**Small jumping robot with legs**

**Who and why**
- We run jumping and gliding trials for clients and build our own test robots.
- We need a small untethered robot that jumps by itself on a lab floor. A later build adds a gliding membrane, laced along the front limbs.

**Goals**
- Two jumps, chosen by radio: a glide launch at 3 m/s, and a hop at least 0.25 m forward that lands on its feet.
- Trims and measures its body pitch in flight.
- Ready again within 10 s, with no hand on it. Waits ready without driving a motor.

**Limits**
- 83 g all-up, the mass that the membrane is sized for.
- Crouched, within 220 x 70 x 100 mm, the space on our launch stand, with the front limbs in any position.
- Indoors, dry, 15 to 30 °C. Floor friction from 0.5 (vinyl) to 1.1 (rubber mat).

**Abuse**
- Survives a full-power jump fired with its feet off the floor.
- Survives a jammed drive.

**Must fit**
- Our 7.4 V, 180 mAh packs: 37 x 20 x 8 mm, 10 g, with a two-way plug.
- Our 2.4 GHz radio.

**Service**
- A hind leg is changed at the bench in 10 minutes with hand tools.

**Volume and cost**
- 5 robots a year.
- $3,500 each for parts, with any tooling spread over one year's robots.

**Who makes it**
- Our workshop mills, turns, cuts sheet, forms wire, prints in several plastics and assembles boards. Suppliers cast, forge, mould, stamp and coat.

## Design

## What 3 m/s asks for

At 83 g, 3 m/s is 0.5 x 0.083 x 3² = 0.37 J. A motor this light can't deliver that in one push, so springs store it over some seconds. Two springs of 0.207 J give 0.41 J, which leaves about a tenth for losses.

The other load cases are a leg fired in the air, whose energy its own stops must absorb, and a jammed winch.

## Main choices

| Choice | Taken | Rejected | Why it loses |
|---|---|---|---|
| Hind leg | Parallelogram | Single lever with a spring from hip to ankle | That distance grows from 26 to 74 mm in the jump, so it needs a long push spring and a guide |
| Release | Winch turned backward | Snail cam | It always drops at the same depth: one jump only |
| | | Second servo on a latch | 6 g, or 7% of the 83 g allowed |
| Frame | 1.9 mm aluminium plate | Printed resin plate | At about 2.5 GPa it needs 5.8 mm for the same stiffness, and is 30% heavier |
| | | Carbon laminate | 14 tapped holes would need inserts or nuts |
| Small shaped parts | Resin prints | Moulding | A $2,000 mould over five robots adds $400 for one of 23 shapes |

The cost aim decides the last row.

## A leg that a plain spring can drive

Thigh and coupler are 40 mm between pins, crank and shank 38 mm. The thigh is bolted to the frame. The diagonal between the knees shrinks from 73 to 26 mm as the leg opens, so an extension spring along it throws the foot. The stroke is 102°, and the toe travels about 100 mm.

The spring lies in the leg's own plane. Straight links would run through its coil at the crouch, so thigh and coupler are bowed round it. Its holes sit off the knees, 68.7 mm apart crouched and 35.4 released. The spring is 34.4 mm long free, so it stays taut.

- Rate: 81,500 x 0.6⁴ / (8 x 5³ x 30) = 0.35 N/mm, so 34.3 mm of stretch gives 12 N.
- Hooks: 12 N at 2.2 mm, with a curvature factor of 1.23 and the direct pull added, gives about 1,590 MPa against 1,800 allowed for a steady load. Their fatigue life over many jumps has to be tested. There is little room for a stronger spring.

Rubber bumpers at hip and ankle touch at 97° and brake the leg.

## One winch that winds and lets go

Cords of 0.3 mm run from a reel through steel eyelets to the feet. A full crouch takes 77 mm of cord, about 427° of reel. Depth selects the jump.

Turning forward, a cam's step drives a push pin, the pin drives a ratchet, and four dogs drive the reel. Turning back, the pawl holds the ratchet. Within 90° the cam's ramp pushes the pin forward, and the pin lifts the reel 2.1 mm off dogs 1.1 mm long. The reel spins free at any depth. With the motor off, the pawl holds the crouch.

**Winch torque.** Two cords at 3.7 N on a 10.35 mm radius need 0.08 N·m, and about 0.11 with friction. The 9 g servo stalls at 0.15 N·m, and a third of that is a sensible working load. One 2:1 stage would give about 0.09 N·m, too little. Two stages give 0.17 N·m.

**A jam.** A current limit in the servo's supply holds the winch to 0.25 N·m:
- The output teeth carry 25 N: 25 / (3.4 x 0.5 x 0.38) = 39 MPa. Resin breaks at 50 to 65, but the notch at the tooth's root comes on top and can use up that margin.
- Torsion puts 39 MPa on the shaft at its 3.2 mm clip grooves. Bending comes on top, but 7075-T6 yields near 500.
- Each idler bearing carries less than 30 N.

**Gear mesh.** The backlash of 0.1 mm closes if the centres come 0.14 mm too near. Screw holes with 0.1 mm of play on each side can't hold that, so dowels place the front bracket and the servo's clamp. Each has one close hole next to the gears. The second dowel has a slot or a wider hole, so that errors in pitch don't stop assembly.

## Forelimbs that set the stance

One frame with two arms and a toe bar props the nose, sets the launch angle for the floor and swings in flight to trim pitch. Holes along the arms take the membrane's lacing.

The whole weight at the full 62 mm reach needs 0.06 N·m. The 6 g servo stalls at 0.15, and standing puts only part of the weight on the toes. Its output is ball-raced, and a pin carries the other arm. A servo saver gives way above 0.16 N·m in a hard landing.

## Materials and processes

| Pieces | Material | Process, and what it asks |
|---|---|---|
| Plate | 7075-T6 | Milled from sheet in one set-up, anodised; windows save mass |
| Leg links, forelimbs, brackets, cord guides, shoulder clamp, gears, cam, ratchet, reel, pawl and its block | Resin | Printed; links, hip brackets and cord guides lie so that bending runs along the layers; bearing seats and shaft bores reamed |
| Winch clamp | Resin | Printed; dowel hole and slot milled in one set-up |
| Shafts, pivot pins | 7075-T6 | Turned |
| Push pin, its bush, eyelets | Free-cutting steel | Turned, blackened |
| Springs | Spring steel | Coiled |
| Pawl axle; pin wires | 304; S235 | Wire, bent |
| Bumpers, pads | NBR, rubber, foam | Laser-cut sheet |
| Two boards | FR4 | Two layers, 0.8 mm |

Servos, saver, bearings, dowels, clips, screws, plugs, battery and receiver are bought.

## Wires and supply

The battery's plug is the main switch. The controller hangs under the nose, and the motion sensor hangs on foam under the winch servo. The winch runs on 5 V and the shoulder on 7.4 V, so their lead couplings face opposite ways and can't be swapped.

## Assembly and service

1. Build the idler into the front bracket and thread the release onto the winch shaft. Join them with the rear bracket and lower the set onto the dowelled plate.
2. Slide the winch servo into mesh and clamp it.
3. Add hip brackets, pawl block, cord guides and forelimbs.
4. Bolt on the finished legs. Add battery and boards, then tie the cords.

Two bolts hold each leg, and their nuts sit in pockets. A screwdriver and a new cord knot change it.

## Check against the brief

The model that follows has none of the changes asked for below. Springs, mass, legs, winch teeth, the shoulder servo's supply, pawl and self-righting hold up its release.

- **3 m/s launch: missed.** All 0.41 J in 95 g would give only 2.9 m/s. About 2.25 is expected, and from a level stance on a floor that grips, that leap is a somersault. Even at 83 g, with the same share lost, the springs must store 0.41 x (3 / 2.25)² x 83 / 95 = 0.64 J. Springs, links, bumpers, hip brackets and winch have to be sized anew for that, and may gain mass.
- **0.25 m hop, landing on its feet: to be tested.** Estimate 0.31 to 0.35 m at a friction of 0.8.
- **Floors from 0.5 to 1.1: to be tested.** The stance must suit the floor to within a few degrees.
- **Dry, 15 to 30 °C: to be tested,** as resin weakens when warm.
- **Pitch: to be tested.** The sensor measures it; the forelimbs trim about 10° by estimate.
- **Ready in 10 s with no hand on it: missed if it lands on its back, otherwise to be tested.** Re-engaging and winding take 540° at 125°/s, or 4.3 s, and an estimated 5 to 6 s under load, perhaps longer with springs of 0.64 J. On its back it needs a hand. It must right itself, and needs a folding arm for that, still to be designed and tested: within the stand's 100 mm the forelimbs reach at most 100 - 76 = 24 mm past its back, too little to turn it over.
- **Waits without driving a motor: to be tested.** The pawl holds the legs. The toes load the shoulder with about 0.01 N·m by estimate, and whether the servo's gears hold that unpowered is untried.
- **83 g: missed.** Estimate 95 g, to be weighed. 12 g must go: soldering the boards' and servos' leads instead of plugging them saves about 7 g but slows repairs, and the rest, with whatever the other changes add, has to be found in plate and prints, if they can spare that much.
- **Size: met, within 220 x 70 x 100 mm.** About 170 x 58 x 76 mm standing; 191 mm long or 88 mm high at the forelimbs' extremes.
- **Pack: met for size.** 37 x 20 x 8 mm goes in with 0.5 mm to the servos and the shoulder bracket. The plug is drawn as a JST RCY; the buyer has to confirm the type.
- **Radio, and choosing the jump by it: to be tested,** once there is firmware. The receiver drawn, 22 x 13 x 2.2 mm, is assumed: the buyer has to name the real one.
- **Shot in the air: to be tested.** Estimate 42 MPa in the hip bracket. Springs of 0.64 J make that at least 42 x √(0.64 / 0.41) = 52 MPa, where resin may break, so the bracket must be thickened along with them.
- **Jammed drive: missed.** The limit protects the shaft. For the teeth that isn't shown: the root stress has to be worked out with its notch, and the face widened or the limit lowered if it is too high. At full crouch it also puts about 90 N on the thin bridge where each crank stops, or 190 N if one leg gets there first, which may break it. The bridge must be thickened to carry 190 N, or more if the new winch pulls harder; by how much has to be worked out, and the bumper may lose room. The crank's waist, 3.6 x 4.9 mm and 18 mm from the front knee, must grow too: 190 N at 7.1 mm from the hip bends it with 190 x 7.1 / 38 x 18 = 640 N·mm, or about 44 MPa, too near the 50 at which resin can break. The crank's fork is worse off: 6 mm from the hip its two cheeks, 1.8 x 5.4 mm each, take 190 x (38 - 7.1) / 38 x 6 = 930 N·mm, or about 53 MPa. The thigh's bow and the shank's fork at the ankle reach 50 or more by estimate, so the whole leg must be sized for the jam. The shoulder servo has no limit: stalled, it makes 7.4 x 0.8 = 5.9 W of heat, and its supply needs a cut-off.
- **Leg change in 10 minutes: to be tested.**
- **$3,500: not costed.** Prints without tooling, stock bearings and standard pins serve it, but the parts list has to be priced.

Two more weak spots stay open. The idler pinion's tooth life is untried, and needs a run of repeated windings. The legs must be stored let out, or the resin creeps: the buyer has to say how long the robot must wait crouched, and the links must be sized for that. A third can't stay: a leap can only be called off by holding the legs by hand, where they can nip fingers. The pawl needs a tail, clear of the legs, that stays up once lifted, so that the winch can let them down slowly: a pawl that fell back would fire the leap. That has to be tested.

design.py (build123d, millimetres) builds the pieces and their assembly, and ends with product, the parts list, where each made piece names the folder of its shop programs. Its other words: bodies: what moves as one, the first standing still; joins: how the copies of a body hold; joints: a tree, each at 0 in the pose drawn; after: joints that move first; holds_by: the pair that keeps a setting, or hand, or load; lifted: off the floor for this move; flexible: thin and springy; stops: copies that meet at the end of a range; loops: pins that close a linkage; couples: gears, screws, belts and cables; followers: pushed along until they touch; springs: their two ends; cables: drawn only; order: each copy with the way it comes from, and how far; show: about six seconds of the product at work; yearly: how many are made in a year; spec: the ratings, loads, sizes and flows of such a product; turn: leaves its place by turning; drives: what moves each axis. Part 1 of 3:

FILE: design.py
"""Two-mode jumping robot, crouched: a winch stretches the hind legs' springs, a cam frees it, and the forelimbs trim pitch."""

import math

from build123d import *


def polar(radius, angle, origin=(0, 0)):
    return (origin[0] + radius * math.cos(math.radians(angle)), origin[1] + radius * math.sin(math.radians(angle)))


def turned(point, angle, origin=(0, 0)):
    return polar(point[1], angle + 90, polar(point[0], angle, origin))


# Hind leg: a parallelogram of fixed thigh, crank, coupler and shank
CURVED_L, STRAIGHT_L = 40, 38  # pivot to pivot: thigh and coupler, crank and shank
THIGH_ANGLE, CROUCH_ANGLE = 37, -2.5  # above level: rear knee to hip, and the straight links
STROKE, OVERTRAVEL = 102, 2  # degrees from the crouch to each stop
LINK_W, CRANK_W, EYE_R, HIP_EYE_R, BLEND_R, EDGE_R, LEAD_IN = 4.5, 5.4, 2.6, 3.2, 10, 0.3, 0.3
CURVED_T, HIP_T, THIGH_TAPER = 3.6, 7, (12, 31)  # the thigh thickens toward the hip, between these points of its chord
FORK_T, HIP_FORK_T, FORK_PLAY, SLOT_DEPTH, SLOT_R = 6.4, 11, 0.4, 6.8, 1.2
KNEE_SLOT, KNEE_ROOT = 3.8, 5.8  # from the pin to the slot's floor, and to the fork's root
WAIST_T, FORK_ROOT, FLARE_ANGLE, FLARE_R = 3.6, 1, 28, 3  # between their forks the straight links are waisted
BUMPER_TOUCH = 97  # degrees from the crouch: from here on the bumpers brake the leg
POCKET_R, SEAT_LEAN = 0.7, 35  # the ankle bumper's seat is bevelled to clear the coupler's eye
HIP_BUMPER, ANKLE_BUMPER = ((6.6, 11), (1, -4.4), 5), ((4.5, 9.5), (1, -3.3), 2.5)  # x from the pin, y of seat and tip, thickness
BOW_RISE, BOW_ANGLE, BOW_RUN, BOW_R, NECK_R = 13, 15, 26, 12, 20  # centre line of the curved links
THIGH_HOOK_ANGLE, COUPLER_HOOK_ANGLE, HOOK_HOLE_D = 24, 16, 1  # the spring's holes lie on that line, so far into its bow
INSTEP_L, INSTEP_ANGLE, TOE_L, TOE_ANGLE = 21.5, -12, 8, 16
FOOT_R, FOOT_W, PAD_T = 2.7, 8, 1
FOOT_WALL, FOOT_POCKET_AT = 0.9, 3  # the paddle is hollow from its left side
CORD_TIE_AT, CORD_HOLE_D = 1.5, 1  # along the toe
LEG_Y = 22
HIP_X, HIP_DROP = 4.5, 21
HIP_BOLT_AT, HIP_BOLT_PITCH, HIP_BOLT_ANGLE = (4.7, 7.9), 4.2, 125  # lower bolt from the hip, and the upper one from the lower
HIP_BOLT_L, HIP_BOLT_HOLE_D, WASHER_D, WASHER_T = 12, 1.7, 4, 0.3  # M1.6; ISO 273 fine holes, ISO 7089 washers
HIP_POCKET = (3.3, 1.3)  # across flats, and deep: holds a nut from turning
SPARE_HOLE_D, HIP_SPARE_AT = 1.4, (6.3, 12)  # an empty hole in the bracket: the leg has one setting, and depth and stance choose the mode
HIP_TAB_R, HIP_LOBE_AT, HIP_LOBE_R = 2.7, (4.7, 5.9), 4.2  # the thigh's head: round its upper bolt, and the lobe ahead of the hip
GUSSET_AT, GUSSET_ANGLE, GUSSET_R = 18, 28, 11  # on the thigh's back, from the bow's corner
HIP_BRACKET_XS, HIP_FLANGE_T, HIP_SCREW_XS, HIP_SCREW_Y, HIP_SCREW_L = (0.5, 14), 2.6, (7, 11.2), 20.2, 6
HIP_WEB_T, HIP_WEB_TIP, HIP_WEB_R = 4.4, (7.2, 4.8), 3  # the web's lower front corner from the hip, and its rounding
HIP_WAIST, HIP_HEEL, HIP_HEEL_R = (-2.8, 11.5), (-6, 3.5), 1.5  # its rear edge: the heel backs the thigh far from the bolts
HIP_RIB_PLAY, HIP_RIB_R = 0.05, 1
PIN_D, PIN_HOLE_D, PIN_PLAY, PIN_CHAMFER = 2, 2.2, 0.1, 0.15
PIN_HEAD_D, PIN_HEAD_T, PIN_HEAD_R = 3.4, 0.5, 0.4  # the cord passes the ankle's inner side, where the pin has a smooth head
GROOVE_D, GROOVE_W, PIN_END = 1.6, 0.9, 0.5
TIE_WIRE_D, TIE_WIRE_WRAP, TIE_WIRE_PITCH, TIE_WIRE_TAILS = 0.4, 300, 0.5, (2.2, 3.8)
LEG_SPRING_D, LEG_SPRING_WIRE, LEG_SPRING_COILS = 5.6, 0.6, 30  # 12 N each when crouched: 0.41 J in all
HOOK_L, HOOK_TAIL_L, HOOK_BEND_R = 8.2, 4, 1.2  # from the link's hole to the coil, and to the wire's end
HOOK_PLAY, END_TURN_L, END_TURN_R = 0.1, 1.5, 1.9  # the last quarter turn is drawn in, so that the shank runs close beside its link
LEG_SPRING_FREE = LEG_SPRING_COILS * LEG_SPRING_WIRE + 2 * HOOK_L  # close-wound: still taut at the end of the stroke

FOOT_ROOT = polar(INSTEP_L, INSTEP_ANGLE, (STRAIGHT_L, 0))
HEEL = turned(polar(FOOT_R + PAD_T, TOE_ANGLE - 90, FOOT_ROOT), CROUCH_ANGLE)
CURVED_END = polar(CURVED_L, THIGH_ANGLE)
REAR_KNEE = (HIP_X - CURVED_END[0], -HEEL[1])
HIP = (HIP_X, REAR_KNEE[1] + CURVED_END[1])
FRONT_KNEE = polar(STRAIGHT_L, CROUCH_ANGLE, HIP)
ANKLE = polar(STRAIGHT_L, CROUCH_ANGLE, REAR_KNEE)
BOW_CENTRE = (BOW_R, BOW_RISE - BOW_R * math.tan(math.radians(45 - BOW_ANGLE / 2)))
THIGH_HOOK_AT, COUPLER_HOOK_AT = [polar(BOW_R, 180 - angle, BOW_CENTRE) for angle in (THIGH_HOOK_ANGLE, COUPLER_HOOK_ANGLE)]
HOOK_HOLES = (turned(THIGH_HOOK_AT, 0, REAR_KNEE), turned(COUPLER_HOOK_AT, 180, FRONT_KNEE))
LEG_SPRING_ANGLE = math.degrees(math.atan2(HOOK_HOLES[1][1] - HOOK_HOLES[0][1], HOOK_HOLES[1][0] - HOOK_HOLES[0][0]))
REAR_HOOK, FRONT_HOOK = HOOK_HOLES  # a hook's bends rest in the chamfers of its hole, which keeps the wire in the middle
HOOK_ARM = (CURVED_T + LEG_SPRING_WIRE) / 2 + HOOK_PLAY  # from the spring's axis to a shank
LEG_SPRING_L = math.dist(REAR_HOOK, FRONT_HOOK)
COIL_R, COIL_PITCH = (LEG_SPRING_D - LEG_SPRING_WIRE) / 2, (LEG_SPRING_L - 2 * HOOK_L) / LEG_SPRING_COILS
HOOK_DRAW = HOOK_L - 2 * COIL_R  # each hook is drawn out of a plain loop, and outreaches it by so much
HIP_BOLTS = [HIP_BOLT_AT, polar(HIP_BOLT_PITCH, HIP_BOLT_ANGLE, HIP_BOLT_AT)]
CORD_TIE = polar(CORD_TIE_AT, TOE_ANGLE, FOOT_ROOT)
BOW_NECK = polar(BOW_RUN, BOW_ANGLE, (0, BOW_RISE))
NECK_ANGLE = math.degrees(math.atan2(CURVED_END[1] - BOW_NECK[1], CURVED_END[0] - BOW_NECK[0]))
PIN_OUT = PIN_PLAY + GROOVE_W + PIN_END  # beyond the fork
HIP_WEB_Y = LEG_Y - HIP_T / 2  # the face that the thigh lies on

# Plate
DECK = HIP[1] + HIP_DROP  # its top, above the floor
PLATE_L, PLATE_W, PLATE_T, PLATE_R = 116, 44, 1.9, 2
BELLY = DECK - PLATE_T
SPARE_HOLE_X, SPARE_HOLE_Y = 2.6, 19  # an empty hole in each rear corner
WINDOW_XS, WINDOW_W = (6.8, 42), 26.4
IDLER_WINDOW, LOBE_XS, LOBE_Y = ((46.6, 51), (5.6, 24.4)), (43.6, 54), 27  # x and y; the lobe carries the far rail round it
LEAD_WINDOW = ((54, 70.5), (14.6, 19.8))  # the winch servo's plug passes it
BAY_XS, BAY_NEAR_YS, BAY_RIB_YS, BAY_FAR_Y = ((56, 77), (79.5, 94.5), (96.5, 114)), (-17, -17, -16), (-4.5, -2.5), 5.5  # under servo and battery
FAR_WINDOWS = (((77.5, 94.5), (7.5, 18.6)), ((96.5, 114), (7.5, 14.4)))  # under the shoulder servo
LIGHTENING = (((48.5, 53.5), (-15, -1)), ((58.4, 64.6), (7.5, 12.6)), ((72, 82), (7.5, 12.6)), ((96.5, 103.4), (7.5, 18.6)),
              ((108.6, 114), (7.5, 20)), ((104, 114), (-20.2, -4.5)))
SCREW_D, SCREW_HOLE_D, PILOT_D, NUT_SIZE = 2, 2.2, 1.6, (4, 1.6)  # M2; nut across flats, and high
SCREW_HEAD, HORN_SCREW_L, BLOCK_SCREW_L, GUIDE_SCREW_L = (4, 1.6), 4, 8, 4
FIX_D, FIX_HOLE_D, FIX_L, FIX_HEAD, FIX_NUT_SIZE = 1.6, 1.8, 4, (3.2, 1.3), (3.2, 1.3)  # M1.6, through a foot and the plate
DOWEL_D, DOWEL_L, DOWEL_HOLE_D = 2, 4, 2.03  # ISO 2338, tight in the plate: they hold the first stage's centres within 0.05
DOWEL_FLOAT = 0.2  # each way along the clamp's slot, which is as wide as a dowel hole
YOKE_HOLE_D = 2.15  # the dowel next to the gears places the front bracket, and the one at the yoke only sets its angle
FOOT_T, LAND_R = 2, 2.6  # of the brackets, and round their screws

# Winch servo: 9 g size
SERVO_L, SERVO_W, SERVO_UP, SERVO_DOWN, SERVO_AXIS = 22.8, 12.2, 6.8, 15.9, 6.1
SERVO_EARS, SERVO_EAR_T, SERVO_EAR_PITCH = 32.3, 2.5, 27.8
SERVO_COLLAR_D, SERVO_COLLAR_H, SERVO_COVER_D = 11.6, 4, 5.6
SERVO_SPLINE = (4.8, 21, 3)  # diameter, teeth, length
SERVO_X, SERVO_LEAD_BACK = 62.2, 12  # underside of the ears; lead behind them
CLAMP_WALL, CLAMP_TOP, CLAMP_SCREW_XS, CLAMP_PLAY = 2, 1.3, (54.3, 68.8), 0.1
SERVO_PAD_SIZE, SERVO_PAD_T, SERVO_PAD_GAP = (5, 21), 0.5, 0.4  # rubber, squeezed by a fifth between strap and servo
AXIS_H = SERVO_W / 2
AXIS_Z = DECK + AXIS_H
SPLINE_TIP_X = SERVO_X - SERVO_UP - SERVO_COLLAR_H - SERVO_SPLINE[2]
CLAMP_SCREW_YS = (SERVO_AXIS - SERVO_L - CLAMP_PLAY - LAND_R, SERVO_AXIS + CLAMP_PLAY + LAND_R)

# Gear train, 4:1
MODULE, PRESSURE_ANGLE, BACKLASH, FIRST_FACE, SECOND_FACE = 0.5, 20, 0.1, 3, 3.4
PINION_TEETH, WHEEL_TEETH = 20, 40
SHIFT, DEDENDUM = 0.2, 1.3  # in modules: out on the pinions and in on the wheels, which evens out their teeth's strength
IDLER_Y = MODULE * (PINION_TEETH + WHEEL_TEETH) / 2
FIRST_STAGE_X, SECOND_STAGE_X = 47.1, 38.3
RIM_T = 1.4  # under the wheels' teeth
PINION_L, PINION_WEB, SPLINE_PLAY = 4, 0.9, 0.02
HUB_R, HUB_L, IDLER_HUB_R, PINION_HUB_L = 5.5, 3, 3.5, 2.5
CROSS_PIN_D, CROSS_PIN_L, IDLER_PIN_L, CROSS_PIN_AT = 1, 12, 8, 1  # ISO 2338; from the wheel's face
CROSS_HOLE_D, HUB_HOLE_D = 1.05, 1.3  # the solid pins slide into shaft and hub, and are bedded in epoxy: nothing strains the hubs
BEARING_BORE, BEARING_D, BEARING_W, BEARING_RING_D = 3, 6, 2, 3.9  # MR63
SEAT_D, SEAT_RELIEF_D, SEAT_SHOULDER = 6.03, 5, 0.5  # reamed, for retaining compound
YOKE_XS, YOKE_BOSS_R, YOKE_WEB_YS = (35.6, 46.8), 4.3, (20.9, 22.8)  # the idler's bearings stand on both sides of its pinion
IDLER_SHAFT_D = 2.98  # slides through bearings and wheels
REAR_SEAT_X, FRONT_SEAT_X = 6, WINDOW_XS[1]
BOSS_R, BRACKET_T = 5.3, 3.6
BRACKET_SCREW_Y, FRONT_SCREW_X, YOKE_SCREW_X = 8.3, 44.3, 32.8
FRONT_DOWEL_Y, YOKE_DOWEL_X, CLAMP_DOWEL_XS, CLAMP_DOWEL_Y, DOWEL_LAND_R = 3.8, 29.4, (56, 67), 12.4, 2.1
SHAFT_D, SHAFT_PLAY, SHAFT_CHAMFER = 4, 0.1, 0.3
HUB_PLAY = 0.03  # reamed; the reel is pushed at one side, and must not tilt
RUNNING_BORE = SHAFT_D + HUB_PLAY
CLIP_GROOVE_D, CLIP_GROOVE_W, CLIP_D, CLIP_T = 3.2, 0.7, 7, 0.6  # DIN 6799

# Release: cam, push pin, ratchet, reel, pawl
CAM_X, CAM_FACE_X, CAM_R = 9.5, 13.8, 12.5
CAM_LIFT, CAM_SEAT, CAM_RAMP, RELEASE_ANGLE = 2.2, 0.9, 7.7, 90  # the lift is twice the dogs' length
PUSH_AT, PUSH_D, PUSH_TIP_R, PUSH_GAP, BUSH_HEAD_D, BUSH_HEAD_L = 5.8, 2.4, 0.6, 0.1, 4.2, 3.1
BUSH_RIBS, BUSH_RIB_PITCH, BUSH_GROOVE_W, BUSH_GROOVE_D = 3, 1, 0.5, 3.6
BUSH_BORE, BUSH_D, BUSH_L, BUSH_SEAT_D = 2.5, 3.5, 5.2, 3.7
RATCHET_X, RATCHET_T, RATCHET_R, RATCHET_ROOT_R, RATCHET_TEETH, RATCHET_HUB_R = 20.6, 3.5, 14, 12.5, 24, 9
CLIP_RECESS, TOOTH_RAKE, WEB_T = 0.95, 1, 1.1  # the rake points the load at the pawl's axle
DOGS, DOG_R, DOG_ANGLE, DOG_L, POCKET_ANGLE = 4, 7.3, 30, 1.1, 60
REEL_X, REEL_T, REEL_R, REEL_CORE_R, REEL_FLANGE_T = 27.3, 3.7, 13, 10.2, 1.1
REEL_HUB_R, REEL_HUB_L, REEL_SEAT_DEPTH, REEL_RIM_T = 3, 5.6, 1.4, 0.7
REEL_SPRING_D, REEL_SPRING_WIRE, REEL_SPRING_COILS, REEL_SPRING_FREE = 7.4, 0.4, 4, 10
PAWL_AT, PAWL_NOSE_ANGLE, PAWL_BOSS_R, PAWL_LIFT = (-17.3, 1.5), 140, 2, 12  # from the winch axis
PAWL_AXLE_D, PAWL_AXLE_XS, KEEPER_GAP, KEEPER_L = 1, (12.5, 34.5), 0.15, 10  # the keeper stands half a cord off the reel's rim
PAWL_AXLE_BEND_R, PAWL_AXLE_TAIL = 1.5, 0.5  # its rear end is turned up
PAWL_SPRING_X, PAWL_SPRING_WIRE, PAWL_SPRING_R, PAWL_SPRING_PITCH = 17.8, 0.3, 0.8, 0.35
PAWL_SPRING_TURNS, PAWL_SPRING_ANGLE, PAWL_SPRING_LEGS, PAWL_SPRING_FREE = 5, 75, (3.7, 4.8), -50
PEG_D, PEG_L, PEG_AT = 1.4, 2.8, 4
BLOCK_XS, BLOCK_CHEEK, BLOCK_BASE_H, BLOCK_H, BLOCK_STEP = (15.2, 26.4), 2, 5, 10, 0.7
GUIDE_SCREW_XS, GUIDE_SCREW_Y, GUIDE_T, NUT_SLOT = (18.3, 23.2), 18.2, 1.8, (4.1, 1.8)
EYELET_X, EYELET_DROP, POST_Y, POST_T, POST_W = 28.6, 9, 10.5, 2.3, 5
POST_RIB_L, POST_RIB_H, POST_ROOT_R = 8, 1.6, 2.5  # from the post's outer face along the flange
POST_BEVEL = 1.2  # keeps the post's shoulder off the reel's rim
EYELET_D, EYELET_HOLE_D, EYELET_HEAD_D, EYELET_HEAD_T = 2.9, 3, 3.6, 0.6
EYELET_BORE, EYELET_MOUTH_R, EYELET_BELL_L = 0.7, 1, 1.3  # both mouths are trumpets of over three cords' radius
CORD_D = 0.3

SHAFT_X = REAR_SEAT_X - BEARING_W
SHAFT_L = FRONT_SEAT_X + BEARING_W - SHAFT_PLAY - SHAFT_X
CAM_PIN_X, WHEEL_PIN_X = CAM_X - CROSS_PIN_AT, SECOND_STAGE_X - CROSS_PIN_AT
CLIP_XS = (RATCHET_X - SHAFT_PLAY - CLIP_GROOVE_W, REEL_X - CLIP_RECESS + SHAFT_PLAY)  # rear flanks of the grooves
IDLER_X, IDLER_END_X = YOKE_XS[0] - SHAFT_CHAMFER, FIRST_STAGE_X + FIRST_FACE + HUB_L + SHAFT_CHAMFER
IDLER_PIN_XS = (SECOND_STAGE_X + SECOND_FACE + CROSS_PIN_AT, FIRST_STAGE_X + FIRST_FACE + CROSS_PIN_AT)
PUSH_X = CAM_FACE_X - CAM_LIFT
PUSH_L = REEL_X - PUSH_GAP - PUSH_X
REEL_SPRING_X = REEL_X + REEL_T - REEL_SEAT_DEPTH
REEL_SPRING_L = SECOND_STAGE_X - HUB_L - REEL_SPRING_X
PEG = turned((PEG_AT, -PAWL_SPRING_R - PAWL_SPRING_WIRE / 2 - PEG_D / 2), PAWL_SPRING_ANGLE, PAWL_AT)
PAWL_SPRING_WRAP = 360 * PAWL_SPRING_TURNS + PAWL_SPRING_ANGLE
KEEPER_Y = -REEL_R - KEEPER_GAP - PAWL_AXLE_D / 2
EYELET_L = POST_T + PIN_PLAY + GROOVE_W + EYELET_BELL_L
EYELET = (EYELET_X, DECK - EYELET_DROP)

# Each cord is just long enough for the stroke: its knot leaves the reel's tangent as the legs reach the stroke's end. No turn is then left
# to come loose, and a reel that runs on draws the cords tight the other way round, and is stopped by them within a third of a turn.
CORD_R = REEL_CORE_R + CORD_D / 2
CORD_RUNS = [math.dist(EYELET, turned(CORD_TIE, CROUCH_ANGLE - knee, REAR_KNEE)) for knee in (0, STROKE)]
REEL_TURN = round(math.degrees((CORD_RUNS[1] - CORD_RUNS[0]) / CORD_R))
CORD_INLET = (POST_Y - EYELET_HEAD_T - CORD_D / 2, EYELET[1] + EYELET_BORE / 2 + EYELET_MOUTH_R - AXIS_Z)  # left eyelet, from the winch axis
CORD_TANGENTS = [math.degrees(math.atan2(CORD_INLET[1], hand * CORD_INLET[0]) - math.acos(CORD_R / math.hypot(*CORD_INLET))) for hand in (-1, 1)]
DOG_SLACK = -REEL_TURN % (360 / DOGS)  # the winch turns so far after a jump before its dogs drive again

# Forelimbs and shoulder
SHOULDER_X, FORE_L, FORE_BOW_R, FORE_W, FORE_T, FORE_HUB_R, FORE_GAP = 95.5, 62, 75, 5.8, 2.8, 3.7, 0.4
FORE_ROOT_T, FORE_TAPER_L, FORE_HUB_T, FORE_HUB_L = 5.2, 40, 3.6, 15  # the driven arm and the other thicken toward their hubs
TOE_BAR_BORE, TOE_BAR_END, DRAIN_D = 4.4, 2, 3  # the toe bar is a tube with solid ends, drained through its left end and near its right
FORE_HOLES, FORE_HOLE_D, FORE_HOLE_FIRST, FORE_HOLE_PITCH = 7, 1.2, 8.5, 7.4
MINI_L, MINI_W, MINI_H, MINI_AXIS, MINI_Y = 20, 7, 16.6, 4.5, 20.8  # sub-micro servo
MINI_EARS, MINI_EAR_T, MINI_EAR_DOWN, MINI_LEAD_DOWN = 27, 1, 3.4, 14.5
MINI_SPLINE = (4, 15, 2.8)
MINI_CLAMP_YS, MINI_CLAMP_TOP, MINI_SCREW_PITCH = (12.5, 19.5), 1.2, 32
SAVER_D, SAVER_FLATS, SAVER_T, SAVER_NECK_D, SAVER_FLOOR, SAVER_WALL, SAVER_PLAY = 9, 7.6, 4, 6, 1.2, 1.2, 0.1
# For a leap the forelimbs reach forward, and the nose dips so that the thrust doesn't turn the body over. The angle is set for the floor:
# -8 where the pads' friction is 0.5, 52 where it is 1.1. From a level stance, on a floor that grips, a full leap is a back somersault.
LAUNCH_STANCE = 30  # for a friction of 0.8
LUG_SCREW_PITCH, LUG_FOOT_W = 10.2, 5.2
SHOULDER_Z = DECK + MINI_W / 2
FORE_Y = PLATE_W / 2 + FORE_GAP  # inner faces of the arms
FORE_ANGLE = -math.degrees(math.asin((SHOULDER_Z - FORE_W / 2) / FORE_L))
LUG_T = FORK_T - FORE_HUB_T - FORE_GAP
MINI_MID = MINI_AXIS - MINI_L / 2
MINI_EAR_Y = MINI_Y - MINI_EAR_DOWN - MINI_EAR_T / 2

# Electrics
CELL_X, CELL_Y, CELL_L, CELL_W, CELL_T, CELL_END_L, CELL_CAP_L = 78.6, -6.3, 30, 20, 4, 4.5, 2.5
TAPE_T = 2
RECEIVER_X, RECEIVER_Y, RECEIVER_SIZE = 91, 13.8, (22, 13, 2.2)
CONTROLLER_X, CONTROLLER_SIZE, SENSOR_X, SENSOR_SIZE, BOARD_T, BOARD_R = 96, (41, 27), 64.2, (18, 22), 0.8, 1
SENSOR_PAD_W, SENSOR_PAD_T, SENSOR_HEADER_DX = 16, 6, 6.8
PITCH, HEADER_PIN, HEADER_HOLE, HEADER_TAIL, HEADER_OUT, PLUG_L = 2.54, 0.64, 1, 1, 6, 14
HEADER_X, HEADER_WAYS, HEADER_RISE, HEADER_BACK, HEADER_SLANT = 102.5, 9, 2.6, 1.5, 15
SERVO_WAYS, SUPPLY_WAYS, BUS_WAYS = 3, 4, 2  # the sensor's two plugs fit neither each other's place nor a servo's
SHROUD_T, KEY_W, PLUG_PLAY = 0.8, 0.8, 0.04
SLEEVE_AT, SLEEVE_D, SLEEVE_BORE, SLEEVE_L = (119, 12, -6), 3.8, 3.2, 8  # guards the shoulder servo's lead at the plate's edge
TIE_X, TIE_W, TIE_T, TIE_HEAD = 86.7, 2.5, 1, (4.7, 5, 3.6)
MAIN_PLUG_AT, MAIN_PLUG_ANGLE, MAIN_PLUG_SIZE = (131.5, 0, -2.5), 58, (9, 5.6, 4)  # x, y and height over the deck
BATTERY_SLEEVE_AT, BATTERY_SLEEVE_LEAN = (137, 0, 8.5), 35  # gathers the battery's leads above the main plug, and leans aft
BALANCE_PLUG_AT, BALANCE_PLUG_SIZE = (126.5, 5, 11), (5.7, 9.8, 7.5)
WIRE_D, THICK_WIRE_D = 1, 1.4  # 26 and 22 AWG
CELL_Z = DECK + TAPE_T
RECEIVER_Z = DECK + MINI_W + MINI_CLAMP_TOP
CONTROLLER_Z, SENSOR_Z = BELLY - TAPE_T, BELLY - SENSOR_PAD_T  # their bare backs; the parts hang below

REAR_SCREWS = [(REAR_SEAT_X - BRACKET_T / 2, side * BRACKET_SCREW_Y) for side in (-1, 1)]
FRONT_SCREWS = [(FRONT_SCREW_X, -BRACKET_SCREW_Y), (YOKE_SCREW_X, GUIDE_SCREW_Y)]
CLAMP_SCREWS = [(x, y) for y in CLAMP_SCREW_YS for x in CLAMP_SCREW_XS]
HIP_SCREWS = [(x, side * HIP_SCREW_Y) for side in (-1, 1) for x in HIP_SCREW_XS]
SPARE_HOLES = [(SPARE_HOLE_X, side * SPARE_HOLE_Y) for side in (-1, 1)]
BLOCK_SCREWS = [(x, -GUIDE_SCREW_Y) for x in GUIDE_SCREW_XS]
GUIDE_SCREWS = [(x, GUIDE_SCREW_Y) for x in GUIDE_SCREW_XS]
LUG_SCREWS = [(SHOULDER_X + side * LUG_SCREW_PITCH / 2, (LUG_FOOT_W - PLATE_W) / 2) for side in (-1, 1)]
MINI_SCREWS = [(SHOULDER_X + MINI_MID + side * MINI_SCREW_PITCH / 2, MINI_EAR_Y) for side in (-1, 1)]
TOP_SCREWS = REAR_SCREWS + FRONT_SCREWS + CLAMP_SCREWS + LUG_SCREWS + MINI_SCREWS  # heads above the plate, which is tapped for them
FRONT_DOWELS = [(FRONT_SCREW_X, FRONT_DOWEL_Y), (YOKE_DOWEL_X, GUIDE_SCREW_Y)]
CLAMP_DOWELS = [(x, CLAMP_DOWEL_Y) for x in CLAMP_DOWEL_XS]
DOWELS = FRONT_DOWELS + CLAMP_DOWELS

UP = (Align.CENTER, Align.CENTER, Align.MIN)
DOWN = (Align.CENTER, Align.CENTER, Align.MAX)


# ---------------------------------------------------------------- shared sketches


def span(x0, x1, y0, y1):
    with BuildSketch() as sketch:
        with Locations(((x0 + x1) / 2, (y0 + y1) / 2)):
            Rectangle(abs(x1 - x0), abs(y1 - y0))
    return sketch.sketch


def outline(*points):
    with BuildSketch() as sketch:
        with BuildLine():
            Polyline(*points, close=True)
        make_face()
    return sketch.sketch


def bar(start, length, angle, width):
    with BuildSketch() as sketch:
        with Locations(polar(length / 2, angle, start)):
            SlotCenterToCenter(length, width, rotation=angle)
    return sketch.sketch


def sector(inner, outer, start, angle):
    with BuildSketch() as sketch:
        with BuildLine():
            for radius in (inner, outer):
                CenterArc((0, 0), radius, start, angle)
            for end in (start, start + angle):
                Line(polar(inner, end), polar(outer, end))
        make_face()
    return sketch.sketch


def root_radius(teeth):
    return MODULE * (teeth / 2 + (SHIFT if teeth == PINION_TEETH else -SHIFT) - DEDENDUM)


def spur(teeth):
    """Involute teeth with fully rounded roots. A pinion has a tooth on its x axis, a wheel a gap."""
    pitch, root, pressure = MODULE * teeth / 2, root_radius(teeth), math.radians(PRESSURE_ANGLE)
    base, tip = pitch * math.cos(pressure), root + (DEDENDUM + 1) * MODULE
    foot = root + (DEDENDUM - 0.75) * MODULE  # where the flank leaves the root's arc
    thickness = (math.pi * MODULE - BACKLASH) / 2 + 2 * (tip - MODULE - pitch) * math.tan(pressure)

    def involute(radius):
        angle = math.acos(base / radius)
        return math.tan(angle) - angle

    def flank(radius, centre, side):
        return polar(radius, centre + side * math.degrees(thickness / (2 * pitch) + involute(pitch) - involute(radius)))

    step = 360 / teeth
    with BuildSketch() as sketch:
        with BuildLine():
            for k in range(teeth):
                centre = (k + (teeth == WHEEL_TEETH) / 2) * step
                for side in (-1, 1):
                    ThreePointArc(*[flank(radius, centre, side) for radius in (foot, pitch, tip)])
                Line(flank(tip, centre, -1), flank(tip, centre, 1))
                ThreePointArc(flank(foot, centre, 1), polar(root, centre + step / 2), flank(foot, centre + step, -1))
        make_face()
    return sketch.sketch


def serration(spline, play=0):
    diameter, teeth, _ = spline
    return outline(*[polar(diameter / 2 + play - 0.25 * (k % 2), 180 * k / teeth) for k in range(2 * teeth)])


def mouths(part, diameter):
    """The round edges at the ends of every hole of that diameter."""
    return ShapeList(e for e in part.edges().filter_by(GeomType.CIRCLE) if e.is_closed and abs(2 * e.radius - diameter) < 0.001)


def side_edges(part):
    """The outlines of a link's two sides."""
    edges = [edge for face in part.faces() if abs(face.normal_at().Z) > 0.5 for edge in face.outer_wire().edges()]
    return [edge for edge in edges if sum(edge.is_same(other) for other in edges) == 1]


def corners(sketch, *points):
    return [sketch.vertices().sort_by_distance((*point, 0))[0] for point in points]


def taper(*stations):
    """A strip along x, from its width at each station, with the steps blended."""
    with BuildSketch() as strip:
        add(outline(*[(x, -width / 2) for x, width in stations], *[(x, width / 2) for x, width in reversed(stations)]))
        fillet(strip.vertices().filter_by_position(Axis.X, stations[0][0], stations[-1][0], inclusive=(False, False)), FLARE_R)
    return strip.sketch


def cross_hole(z, diameter=HUB_HOLE_D):
    with BuildPart() as drill:
        with Locations((0, 0, z)):
            Cylinder(diameter / 2, 2 * CROSS_PIN_L, rotation=(90, 0, 0))
    return drill.part


def coiled_wire(wire, radius, pitch, angle, legs):
    """A leg toward -x, a right-handed coil about z, and a second leg."""
    with BuildPart() as part:
        with BuildLine(mode=Mode.PRIVATE) as coil:
            helix = Helix(pitch, pitch * angle / 360, radius)
        path = helix.rotate(Axis.Z, -90)
        with BuildSketch(Plane(path @ 0, z_dir=path % 0)):
            Circle(wire / 2)
        sweep(path=path, is_frenet=True)
        for end, way, length in ((0, -1, legs[0]), (1, 1, legs[1])):
            heading = Vector(*polar(way, end * angle))
            with BuildSketch(Plane(path @ end, z_dir=path % end)):
                Circle(wire / 2)
            extrude(amount=length, dir=heading)
    return part.part


def coil_envelope(diameter, wire, length):
    with BuildPart() as spring:
        Cylinder(diameter / 2, length, align=UP)
        Cylinder(diameter / 2 - wire, length, align=UP, mode=Mode.SUBTRACT)
    return spring.part


# ---------------------------------------------------------------- frame


def plate_outline():
    edge = PLATE_W / 2
    bays = [(xs, ys) for xs, near in zip(BAY_XS, BAY_NEAR_YS) for ys in ((near, BAY_RIB_YS[0]), (BAY_RIB_YS[1], BAY_FAR_Y))]
    with BuildSketch() as sketch:
        add(span(0, PLATE_L, -edge, edge))
        add(span(*LOBE_XS, 0, LOBE_Y))
        for xs, ys in ((WINDOW_XS, (-WINDOW_W / 2, WINDOW_W / 2)), IDLER_WINDOW, LEAD_WINDOW, *bays, *FAR_WINDOWS, *LIGHTENING):
            add(span(*xs, *ys), mode=Mode.SUBTRACT)
        fillet(sketch.vertices(), PLATE_R)
        with Locations((TIE_X, MINI_Y + PLATE_R), (TIE_X, -MINI_Y - PLATE_R)):  # the cable tie lies in these
            SlotCenterToCenter(TIE_W, 2 * PLATE_R, mode=Mode.SUBTRACT)
    return sketch.sketch


def make_plate():
    with BuildPart() as plate:
        extrude(plate_outline(), amount=-PLATE_T)
        for holes, diameter in ((TOP_SCREWS, FIX_D), (GUIDE_SCREWS, SCREW_D), (HIP_SCREWS + SPARE_HOLES, FIX_HOLE_D), (BLOCK_SCREWS, SCREW_HOLE_D),
                                (DOWELS, DOWEL_D)):
            with Locations(*holes):
                Hole(diameter / 2)
    return plate.part


def bearing_seat():
    """Cut along -z from the face that the bearing enters."""
    with BuildPart() as seat:
        Cylinder(SEAT_D / 2, BEARING_W, align=DOWN)
        Cone(SEAT_D / 2, SEAT_D / 2 + LEAD_IN, LEAD_IN, align=DOWN)
        Cylinder(SEAT_RELIEF_D / 2, 2 * BEARING_W, align=DOWN)
    return seat.part


def pedestal(far, far_foot):
    """A wall from the winch's boss to far, on a foot that reaches past the near screw."""
    with BuildSketch() as sketch:
        add(span(-BOSS_R, far, 0, AXIS_H + BOSS_R))
        fillet(sketch.vertices().group_by(Axis.Y)[-1], BOSS_R - 0.01)
        add(span(-BRACKET_SCREW_Y - LAND_R, far_foot, 0, FOOT_T))
        fillet([v for v in sketch.vertices() if abs(v.Y - FOOT_T) < 0.01 and v.X < far_foot - 0.01], 0.6)
    return sketch.sketch


def make_rear_bracket():
    with BuildPart() as bracket:
        with BuildSketch(Plane.YZ):
            add(pedestal(BOSS_R, BRACKET_SCREW_Y + LAND_R))
        extrude(amount=BRACKET_T / 2, both=True)
        with Locations((0, -BRACKET_SCREW_Y, 0), (0, BRACKET_SCREW_Y, 0)):
            Cylinder(LAND_R - 0.2, FOOT_T, align=UP)
            Hole(FIX_HOLE_D / 2)
        with Locations(Plane((BRACKET_T / 2, 0, AXIS_H), z_dir=(1, 0, 0))):
            add(bearing_seat(), mode=Mode.SUBTRACT)
    return bracket.part


def make_front_bracket():
    """Origin on the deck, under the face that the winch shaft's bearing enters. Its far end is a yoke round the idler pinion."""
    rear, front = [x - FRONT_SEAT_X for x in YOKE_XS]
    wall, near, far = BEARING_W + SEAT_SHOULDER, IDLER_Y - YOKE_BOSS_R, YOKE_WEB_YS[1]
    with BuildPart() as bracket:
        with BuildSketch(Plane.YZ):
            add(pedestal(far, far))
        extrude(amount=front)
        with BuildSketch(Plane.YZ) as yoke:
            add(span(near, far, 0, AXIS_H + YOKE_BOSS_R))
            fillet(yoke.vertices().group_by(Axis.Y)[-1], YOKE_BOSS_R)
        extrude(amount=rear)
        with BuildSketch() as gap:
            add(span(rear + wall, front - wall, near, YOKE_WEB_YS[0]))
            chamfer(gap.vertices().group_by(Axis.Y)[-1].sort_by(Axis.X)[-1], 1.4)
        extrude(amount=2 * AXIS_H, mode=Mode.SUBTRACT)
        with BuildSketch() as foot:
            add(span(YOKE_DOWEL_X - DOWEL_LAND_R - FRONT_SEAT_X, rear, GUIDE_SCREW_Y - DOWEL_LAND_R, GUIDE_SCREW_Y + DOWEL_LAND_R))
            fillet(foot.vertices().group_by(Axis.X)[0], DOWEL_LAND_R - 0.1)
        extrude(amount=FOOT_T)
        with BuildSketch(Plane.YZ.offset(BRACKET_T)):  # room for the pinion's screw
            with Locations((0, AXIS_H)):
                Circle(SEAT_RELIEF_D / 2 + 0.5)
        extrude(amount=front, mode=Mode.SUBTRACT)
        with Locations(*[Plane((x, y, AXIS_H), z_dir=(way, 0, 0)) for x, y, way in ((0, 0, -1), (rear, IDLER_Y, -1), (front, IDLER_Y, 1))]):
            add(bearing_seat(), mode=Mode.SUBTRACT)
        with Locations(*[(x - FRONT_SEAT_X, y) for x, y in FRONT_SCREWS]):
            Hole(FIX_HOLE_D / 2)
        for (x, y), diameter in zip(FRONT_DOWELS, (DOWEL_HOLE_D, YOKE_HOLE_D)):
            with Locations((x - FRONT_SEAT_X, y)):
                Cylinder(diameter / 2, DOWEL_L - 1, align=UP, mode=Mode.SUBTRACT)
            chamfer(mouths(bracket, diameter).group_by(Axis.Z)[0], LEAD_IN)
    return bracket.part


def make_winch_clamp():
    """The servo lies against the far wall, whose foot takes the dowels: the one next to the gears in a hole, the other in a slot."""
    rear, front, high = -SERVO_EAR_T - CLAMP_PLAY, CLAMP_PLAY, SERVO_W + SERVO_PAD_GAP
    xs, dowel_xs = [x - SERVO_X for x in CLAMP_SCREW_XS], [x - SERVO_X for x in CLAMP_DOWEL_XS]
    near, far = CLAMP_SCREW_YS[0] - LAND_R, CLAMP_SCREW_YS[1] + LAND_R
    with BuildPart() as clamp:
        with BuildSketch(Plane.XZ.offset(-far)) as side:
            add(span(rear - CLAMP_WALL, front + CLAMP_WALL, 0, high + CLAMP_TOP))
            add(span(xs[0] - LAND_R, xs[1] + LAND_R, 0, FOOT_T))
            fillet(side.vertices().group_by(Axis.Y)[1].sort_by(Axis.X)[1:3], 1)
            add(span(rear, front, 0, high), mode=Mode.SUBTRACT)  # the servo's ears
        extrude(amount=far - near)
        chamfer(clamp.edges().filter_by(Axis.X).group_by(Axis.Z)[-1], 0.6)
        extrude(span(-SERVO_L, SERVO_L, SERVO_AXIS - SERVO_L - CLAMP_PLAY, SERVO_AXIS), amount=high, mode=Mode.SUBTRACT)
        with BuildSketch() as lug:
            add(span(dowel_xs[0] - DOWEL_LAND_R, dowel_xs[1] + DOWEL_FLOAT + DOWEL_LAND_R, far, CLAMP_DOWEL_Y + DOWEL_LAND_R))
            fillet(lug.vertices().group_by(Axis.Y)[-1], DOWEL_LAND_R)
        extrude(amount=FOOT_T)
        with Locations(*[(x - SERVO_X, y) for x, y in CLAMP_SCREWS]):
            Hole(FIX_HOLE_D / 2)
        with BuildSketch():
            with Locations((dowel_xs[0], CLAMP_DOWEL_Y)):
                Circle(DOWEL_HOLE_D / 2)
            with Locations((dowel_xs[1], CLAMP_DOWEL_Y)):
                SlotCenterToCenter(2 * DOWEL_FLOAT, DOWEL_HOLE_D)
        extrude(amount=FOOT_T, mode=Mode.SUBTRACT)
        chamfer(clamp.edges(Select.LAST).group_by(Axis.Z)[0], LEAD_IN)
    return clamp.part


def hip_bracket(side):
    """Origin on the hip's axis, in the robot's middle. The thigh's head is bolted to the web, and its back lies against the rib."""
    rear, front = [x - HIP_X for x in HIP_BRACKET_XS]
    top, web = HIP_DROP - PLATE_T, Plane.XZ.offset(HIP_WEB_Y)
    root = (HIP_BOLTS[1][0] - HIP_TAB_R - HIP_RIB_PLAY, top - HIP_FLANGE_T)
    with BuildSketch() as cheek:
        add(outline((rear, top), HIP_WAIST, HIP_HEEL, HIP_WEB_TIP, (front, top)))
        for corner, radius in ((HIP_WAIST, BLEND_R), (HIP_HEEL, HIP_HEEL_R), (HIP_WEB_TIP, HIP_WEB_R)):
            fillet(corners(cheek, corner), radius)
    with BuildPart() as bracket:
        with BuildSketch(web):
            add(cheek.sketch)
        extrude(amount=-HIP_WEB_T)
        with BuildSketch(web) as flange:
            add(span(HIP_HEEL[0], front, root[1], top))
            add(span(HIP_HEEL[0], root[0], HIP_HEEL[1], top))
            fillet(corners(flange, root), HIP_RIB_R)
            add(cheek.sketch, mode=Mode.INTERSECT)
            with Locations((-HIP_RIB_PLAY, 0)):
                add(hip_head(), mode=Mode.SUBTRACT)
        extrude(amount=PLATE_W / 2 - HIP_WEB_Y)
        chamfer(bracket.faces().sort_by(Axis.Y)[0].outer_wire().edges(), LEAD_IN)
        with BuildSketch(web):
            with Locations(*HIP_BOLTS):
                Circle(HIP_BOLT_HOLE_D / 2)
            with Locations(HIP_SPARE_AT):
                Circle(SPARE_HOLE_D / 2)
        extrude(amount=-HIP_WEB_T, mode=Mode.SUBTRACT)
        chamfer(mouths(bracket, HIP_BOLT_HOLE_D).group_by(Axis.Y)[0], LEAD_IN)
        with BuildSketch(web.offset(-HIP_WEB_T)):
            with Locations(*HIP_BOLTS):
                RegularPolygon(HIP_POCKET[0] / 2, 6, major_radius=False, rotation=HIP_BOLT_ANGLE - 90)
        extrude(amount=HIP_POCKET[1], mode=Mode.SUBTRACT)
        with Locations(*[(x - HIP_X, -HIP_SCREW_Y, top) for x in HIP_SCREW_XS]):
            Hole(FIX_HOLE_D / 2)
        if side > 0:
            mirror(about=Plane.XZ, mode=Mode.REPLACE)
    return bracket.part


def make_right_hip_bracket():
    return hip_bracket(-1)


def make_left_hip_bracket():
    return hip_bracket(1)


def cord_guide(side):
    """Origin over the eyelet's line, on the plate's underside."""
    drop = EYELET_DROP - PLATE_T
    with BuildPart() as guide:
        with BuildSketch() as flange:
            add(span(BLOCK_XS[0] - EYELET_X, POST_W / 2, -PLATE_W / 2, -WINDOW_W / 2))
            fillet(flange.vertices().group_by(Axis.Y)[0], 1.5)
            add(span(-POST_W / 2, POST_W / 2, -WINDOW_W / 2, -POST_Y))
            with Locations(*[(x - EYELET_X, y) for x, y in BLOCK_SCREWS]):
                Circle(SCREW_HOLE_D / 2, mode=Mode.SUBTRACT)
        extrude(amount=-GUIDE_T)
        with BuildSketch(Plane.XZ.offset(POST_Y)):
            add(span(-POST_W / 2, POST_W / 2, -drop, 0))
            with Locations((0, -drop)):
                Circle(POST_W / 2)
                Circle(EYELET_HOLE_D / 2, mode=Mode.SUBTRACT)
        extrude(amount=POST_T)
        with BuildSketch(Plane.YZ) as rib:
            face, low = -POST_Y - POST_T, EYELET_HOLE_D / 2 + PIN_PLAY - drop
            root = (face, -GUIDE_T - POST_RIB_H)
            add(outline((-POST_Y, -GUIDE_T), (face - POST_RIB_L, -GUIDE_T), root, (face, low), (-POST_Y, low)))
            fillet(corners(rib, root), POST_ROOT_R)
        extrude(amount=POST_W / 2, both=True)
        chamfer(guide.edges().group_by(Axis.Z)[-1].sort_by(Axis.Y)[-1], POST_BEVEL)
        chamfer(mouths(guide, EYELET_HOLE_D).sort_by(Axis.Y)[-1], PIN_CHAMFER)
        if side > 0:
            mirror(about=Plane.XZ, mode=Mode.REPLACE)
    return guide.part


def make_right_cord_guide():
    return cord_guide(-1)


def make_left_cord_guide():
    return cord_guide(1)


def make_eyelet():
    groove = POST_T + PIN_PLAY
    with BuildPart() as eyelet:
        Cylinder(EYELET_HEAD_D / 2, EYELET_HEAD_T, align=DOWN)
        Cylinder(EYELET_D / 2, EYELET_L, align=UP)
        with BuildSketch(Plane.XZ):
            add(span(GROOVE_D / 2, EYELET_D, groove, groove + GROOVE_W))
        revolve(axis=Axis.Z, mode=Mode.SUBTRACT)
        Hole(EYELET_BORE / 2)
        fillet(mouths(eyelet, EYELET_BORE), EYELET_MOUTH_R)  # the cord runs over these
    return eyelet.part


# ---------------------------------------------------------------- winch


def make_motor_pinion():
    socket = SPLINE_TIP_X - FIRST_STAGE_X
    with BuildPart() as pinion:
        extrude(spur(PINION_TEETH), amount=PINION_L)
        with BuildSketch(Plane.XY.offset(socket)):  # 21-tooth servo spline
            add(serration(SERVO_SPLINE, SPLINE_PLAY))
        extrude(amount=PINION_L, mode=Mode.SUBTRACT)
        Cylinder(SCREW_HOLE_D, socket - PINION_WEB, align=UP, mode=Mode.SUBTRACT)
        Hole(SCREW_HOLE_D / 2)
    return pinion.part

def pinned_gear(teeth, face, hub_r, hub_l, bore):
    """The hub stands on the front face, or on the rear one if its length is negative."""
    seat = face if hub_l > 0 else 0
    with BuildPart() as gear:
        extrude(spur(teeth), amount=face)
        with Locations((0, 0, seat + hub_l / 2)):
            Cylinder(hub_r, abs(hub_l))
        Hole(bore / 2)
        chamfer(mouths(gear, bore), LEAD_IN)
        add(cross_hole(seat + math.copysign(CROSS_PIN_AT, hub_l)), mode=Mode.SUBTRACT)
    return gear.part


def wheel_recess():  # saves weight
    with BuildSketch() as recess:
        Circle(root_radius(WHEEL_TEETH) - RIM_T)
        Circle(IDLER_HUB_R, mode=Mode.SUBTRACT)
    return recess.sketch


def make_idler_wheel():
    with BuildPart() as wheel:
        add(pinned_gear(WHEEL_TEETH, FIRST_FACE, IDLER_HUB_R, HUB_L, BEARING_BORE))
        extrude(wheel_recess(), amount=FIRST_FACE - WEB_T, mode=Mode.SUBTRACT)
    return wheel.part


def make_idler_pinion():
    return pinned_gear(PINION_TEETH, SECOND_FACE, IDLER_HUB_R, PINION_HUB_L, BEARING_BORE)


def make_output_wheel():
    with BuildPart() as wheel:
        add(pinned_gear(WHEEL_TEETH, SECOND_FACE, HUB_R, -HUB_L, RUNNING_BORE))
        with BuildSketch(Plane.XY.offset(RIM_T)):
            add(wheel_recess())
        extrude(amount=SECOND_FACE, mode=Mode.SUBTRACT)
        with BuildSketch(Plane.XY.offset(-HUB_L)):  # centres the reel spring
            Circle(HUB_R)
            Circle(REEL_SPRING_D / 2 + 0.3, mode=Mode.SUBTRACT)
        extrude(amount=-0.6)
    return wheel.part


def make_winch_shaft():
    with BuildPart() as shaft:
        Cylinder(BEARING_BORE / 2, SHAFT_L, align=UP)
        chamfer(shaft.edges().filter_by(GeomType.CIRCLE), SHAFT_CHAMFER)
        with Locations((0, 0, SHAFT_L / 2)):
            Cylinder(SHAFT_D / 2, SHAFT_L - 2 * BEARING_W)
        chamfer([e for e in shaft.edges().filter_by(GeomType.CIRCLE) if e.radius > SHAFT_D / 2 - 0.01], PIN_CHAMFER)
        with BuildSketch(Plane.XZ):
            for x in CLIP_XS:
                add(span(CLIP_GROOVE_D / 2, SHAFT_D, x - SHAFT_X, x - SHAFT_X + CLIP_GROOVE_W))
        revolve(axis=Axis.Z, mode=Mode.SUBTRACT)
        for x in (CAM_PIN_X, WHEEL_PIN_X):
            add(cross_hole(x - SHAFT_X, CROSS_HOLE_D), mode=Mode.SUBTRACT)
    return shaft.part


def make_idler_shaft():
    with BuildPart() as shaft:
        Cylinder(IDLER_SHAFT_D / 2, IDLER_END_X - IDLER_X, align=UP)
        chamfer(shaft.edges().filter_by(GeomType.CIRCLE), SHAFT_CHAMFER)
        for x in IDLER_PIN_XS:
            add(cross_hole(x - IDLER_X, CROSS_HOLE_D), mode=Mode.SUBTRACT)
    return shaft.part


def make_cam():
    """The notch's upright wall drives the push pin forward; turned back, its ramp lifts the pin."""
    face, wall = CAM_FACE_X - CAM_X, -PUSH_D / 2
    chord = Plane((0, PUSH_AT, face), x_dir=polar(1, -RELEASE_ANGLE / 2), z_dir=polar(1, -90 - RELEASE_ANGLE / 2))  # of the pin's way up the ramp
    with BuildPart() as notch:
        with BuildSketch(chord.offset(PUSH_D / 2 + 0.3)):
            add(outline((-CAM_R, 0), (-CAM_R, -CAM_LIFT), (CAM_SEAT, -CAM_LIFT), (CAM_SEAT + CAM_RAMP, 0)))
        extrude(amount=-CAM_R)
        split(bisect_by=Plane.YZ.offset(wall))
    with BuildPart() as cam:
        Cylinder(CAM_R, face, align=UP)
        fillet(cam.edges().group_by(Axis.Z)[0], 1)
        Cylinder(HUB_R, HUB_L, align=DOWN)
        Hole((SHAFT_D + HUB_PLAY) / 2)
        chamfer(mouths(cam, SHAFT_D + HUB_PLAY), LEAD_IN)
        add(notch.part, mode=Mode.SUBTRACT)
        extrude(sector(HUB_R + 0.1, CAM_R - 1.2, 115, 240), amount=face - WEB_T, mode=Mode.SUBTRACT)  # saves weight
        add(cross_hole(-CROSS_PIN_AT), mode=Mode.SUBTRACT)
    return cam.part


def make_push_pin():
    with BuildPart() as pin:
        Cylinder(PUSH_D / 2, PUSH_L, align=UP)
        fillet(pin.edges().filter_by(GeomType.CIRCLE), PUSH_TIP_R)
    return pin.part


def make_pin_bush():
    """Origin under its head."""
    with BuildPart() as bush:
        Cylinder(BUSH_HEAD_D / 2, BUSH_HEAD_L, align=DOWN)
        Cylinder(BUSH_D / 2, BUSH_L, align=UP)
        chamfer(bush.edges().group_by(Axis.Z)[0] + bush.edges().group_by(Axis.Z)[-1], PIN_CHAMFER)
        Hole(BUSH_BORE / 2)
        with BuildSketch(Plane.XZ):
            with Locations(*[(BUSH_GROOVE_D / 2, -k * BUSH_RIB_PITCH) for k in range(1, BUSH_RIBS)]):
                Rectangle(BUSH_HEAD_D, BUSH_GROOVE_W, align=(Align.MIN, Align.CENTER))
        revolve(axis=Axis.Z, mode=Mode.SUBTRACT)
    return bush.part


def make_ratchet():
    step, length = 360 / RATCHET_TEETH, REEL_X - RATCHET_X
    tooth = ((RATCHET_R, -2 * TOOTH_RAKE), (RATCHET_R, -TOOTH_RAKE), (RATCHET_ROOT_R, 0))
    with BuildPart() as ratchet:
        extrude(outline(*[polar(r, PAWL_NOSE_ANGLE + k * step + a) for k in range(RATCHET_TEETH) for r, a in tooth]), amount=RATCHET_T)
        Cylinder(RATCHET_HUB_R, length, align=UP)
        with BuildSketch(Plane.XY.offset(length)):
            with PolarLocations(0, DOGS):
                add(sector(DOG_R, RATCHET_HUB_R, DOG_ANGLE, DOG_ANGLE))
        extrude(amount=DOG_L)
        with Locations((0, 0, length)):
            CounterBoreHole(RUNNING_BORE / 2, CLIP_D / 2 + 0.2, CLIP_RECESS)
        with Locations(Plane((0, PUSH_AT, 0), z_dir=(0, 0, -1))):
            CounterBoreHole(BUSH_BORE / 2 + 0.15, BUSH_SEAT_D / 2, BUSH_L + 0.1)
        chamfer(mouths(ratchet, RUNNING_BORE) + mouths(ratchet, BUSH_SEAT_D).sort_by(Axis.Z)[:1], LEAD_IN)
        for radius, depth in ((RATCHET_ROOT_R, RATCHET_T), (RATCHET_HUB_R, length - CLIP_RECESS)):  # saves weight
            extrude(sector(CLIP_D / 2 + 0.3, radius - WEB_T, 130, 280), amount=depth - WEB_T, mode=Mode.SUBTRACT)
    return ratchet.part


def make_reel():
    bore, seat = RUNNING_BORE / 2, REEL_SPRING_D / 2 + 0.3
    with BuildPart() as reel:
        with BuildSketch(Plane.XZ):
            add(outline(
                (bore, 0), (REEL_R, 0), (REEL_R, REEL_RIM_T), (REEL_CORE_R, REEL_FLANGE_T),
                (REEL_CORE_R, REEL_T - REEL_FLANGE_T), (REEL_R, REEL_T - REEL_RIM_T), (REEL_R, REEL_T), (seat, REEL_T),
                (seat, REEL_T - REEL_SEAT_DEPTH), (REEL_HUB_R, REEL_T - REEL_SEAT_DEPTH), (REEL_HUB_R, REEL_HUB_L), (bore, REEL_HUB_L)))
        revolve(axis=Axis.Z)
        chamfer(mouths(reel, RUNNING_BORE), LEAD_IN)
        with BuildSketch():
            with PolarLocations(0, DOGS):
                add(sector(DOG_R - 0.2, RATCHET_HUB_R + 0.2, DOG_ANGLE, POCKET_ANGLE))
        extrude(amount=DOG_L + 0.2, mode=Mode.SUBTRACT)
        with BuildSketch(Plane.XY.offset(REEL_T - REEL_SEAT_DEPTH)):  # saves weight and spin
            Circle(REEL_CORE_R - 1.7)
            Circle(seat + WEB_T, mode=Mode.SUBTRACT)
        extrude(amount=REEL_T, mode=Mode.SUBTRACT)
        with BuildSketch(Plane.XY.offset(REEL_T / 2)):  # the cords are knotted in front of these
            with Locations(*[polar(REEL_CORE_R - 0.2, tangent - REEL_TURN) for tangent in CORD_TANGENTS]):
                Circle(CORD_HOLE_D / 2)
        extrude(amount=REEL_T, mode=Mode.SUBTRACT)
    return reel.part


def make_pawl():
    """Origin on its axle."""
    nose, step = PAWL_NOSE_ANGLE, 360 / RATCHET_TEETH
    around_wheel = [(RATCHET_ROOT_R + 0.3, nose), (RATCHET_R + 1.8, nose - 2 * TOOTH_RAKE), (RATCHET_R + 3.3, nose + 10), (RATCHET_R + 4.8, nose + 2 * step),
                    (RATCHET_R + 1.8, nose + 2 * step), (RATCHET_R + 0.05, nose + step - 2 * TOOTH_RAKE)]
    with BuildPart() as pawl:
        with BuildSketch():
            with Locations((-PAWL_AT[0], -PAWL_AT[1])):
                add(outline(*[polar(*point) for point in around_wheel]))
            Circle(PAWL_BOSS_R)
            Circle(PAWL_AXLE_D / 2 + 0.1, mode=Mode.SUBTRACT)
        extrude(amount=RATCHET_T)
        with Locations((PEG[0] - PAWL_AT[0], PEG[1] - PAWL_AT[1])):  # the spring presses here
            Cylinder(PEG_D / 2, PEG_L, align=DOWN)
    return pawl.part


def make_pawl_block():
    """Origin at its rear face, on the plate's centre line."""
    length, inner, outer = BLOCK_XS[1] - BLOCK_XS[0], -RATCHET_R - 0.6, BLOCK_STEP - PLATE_W / 2
    axle = (PAWL_AT[0], AXIS_H + PAWL_AT[1])
    seat = axle[1] - PAWL_SPRING_R - PAWL_SPRING_WIRE / 2
    with BuildPart() as block:
        extrude(span(0, length, -PLATE_W / 2, inner), amount=FOOT_T)
        extrude(span(0, length, outer, inner), amount=BLOCK_BASE_H)
        extrude(span(0, length, outer, outer + 1.4), amount=seat)  # the spring's fixed leg lies on this
        extrude(span(0, RATCHET_X - BLOCK_XS[0] - 0.3, outer, inner), amount=seat - 0.2)  # keeps the pawl in line with the teeth
        for x, reach in ((0, inner), (length - BLOCK_CHEEK, KEEPER_Y + 1.6)):
            with BuildSketch(Plane.YZ.offset(x)) as cheek:
                add(span(outer, reach, 0, BLOCK_H))
                fillet(cheek.vertices().group_by(Axis.Y)[-1], 1.5)
                with Locations(axle, *[(KEEPER_Y, AXIS_H)] * (x > 0)):
                    Circle(PAWL_AXLE_D / 2 + 0.02, mode=Mode.SUBTRACT)
            extrude(amount=BLOCK_CHEEK)
        screws = [(x - BLOCK_XS[0], y) for x, y in BLOCK_SCREWS]
        with Locations(*screws):
            Cylinder(SCREW_HOLE_D / 2, BLOCK_BASE_H, align=UP, mode=Mode.SUBTRACT)
        with BuildSketch(Plane.XY.offset(FOOT_T)):  # the nuts slide in from the ratchet's side
            with Locations(*screws):
                RegularPolygon(NUT_SLOT[0] / 2, 6, major_radius=False, rotation=30)
                Rectangle(NUT_SLOT[0], BLOCK_H, align=(Align.CENTER, Align.MIN))
        extrude(amount=NUT_SLOT[1], mode=Mode.SUBTRACT)
    return block.part


def make_pawl_axle():
    """Origin where its straight part begins."""
    with BuildPart() as axle:
        with BuildLine(Plane.YZ):
            FilletPolyline((0, PAWL_AXLE_XS[1] - PAWL_AXLE_XS[0]), (0, -PAWL_AXLE_BEND_R), (PAWL_AXLE_BEND_R + PAWL_AXLE_TAIL, -PAWL_AXLE_BEND_R),
                           radius=PAWL_AXLE_BEND_R)
        with BuildSketch(Plane.XY.offset(PAWL_AXLE_XS[1] - PAWL_AXLE_XS[0])):
            Circle(PAWL_AXLE_D / 2)
        sweep()
        chamfer(axle.faces().filter_by(GeomType.PLANE).edges(), PIN_CHAMFER)
    return axle.part


def make_pawl_spring():
    return coiled_wire(PAWL_SPRING_WIRE, PAWL_SPRING_R, PAWL_SPRING_PITCH, PAWL_SPRING_WRAP, PAWL_SPRING_LEGS)


def make_reel_spring():
    return coil_envelope(REEL_SPRING_D, REEL_SPRING_WIRE, REEL_SPRING_L)


# ---------------------------------------------------------------- hind legs


def bow_outline():
    """Origin at the knee."""
    corner = (0, BOW_RISE)
    with BuildSketch() as bow:
        with BuildLine(mode=Mode.PRIVATE) as line:
            Polyline((0, 0), corner, BOW_NECK, CURVED_END)
            for point, radius in ((corner, BOW_R), (BOW_NECK, NECK_R)):
                fillet(corners(line, point), radius)
        make_face(line.wire().offset_2d(LINK_W / 2).edges())
    return bow.sketch


def blend_eyes(sketch, *eyes):
    """The corners where eyes, each a centre and a radius, run into their link."""
    def on_eye(vertex):
        ways = [edge % (math.dist(edge @ 1, vertex) < 0.01) for edge in sketch.edges() if min(math.dist(edge @ end, vertex) for end in (0, 1)) < 0.01]
        return abs(ways[0].dot(ways[1])) < 0.99 and any(abs(math.dist((vertex.X, vertex.Y), at) - radius) < 0.01 for at, radius in eyes)

    return sketch.vertices().filter_by(on_eye)


def tangent_line(start, start_r, end, end_r):
    """The ends of the line that runs from one circle to another, with both on its left."""
    away = math.degrees(math.atan2(end[1] - start[1], end[0] - start[0]) - math.acos((start_r - end_r) / math.dist(start, end)))
    return polar(start_r, away, start), polar(end_r, away, end)
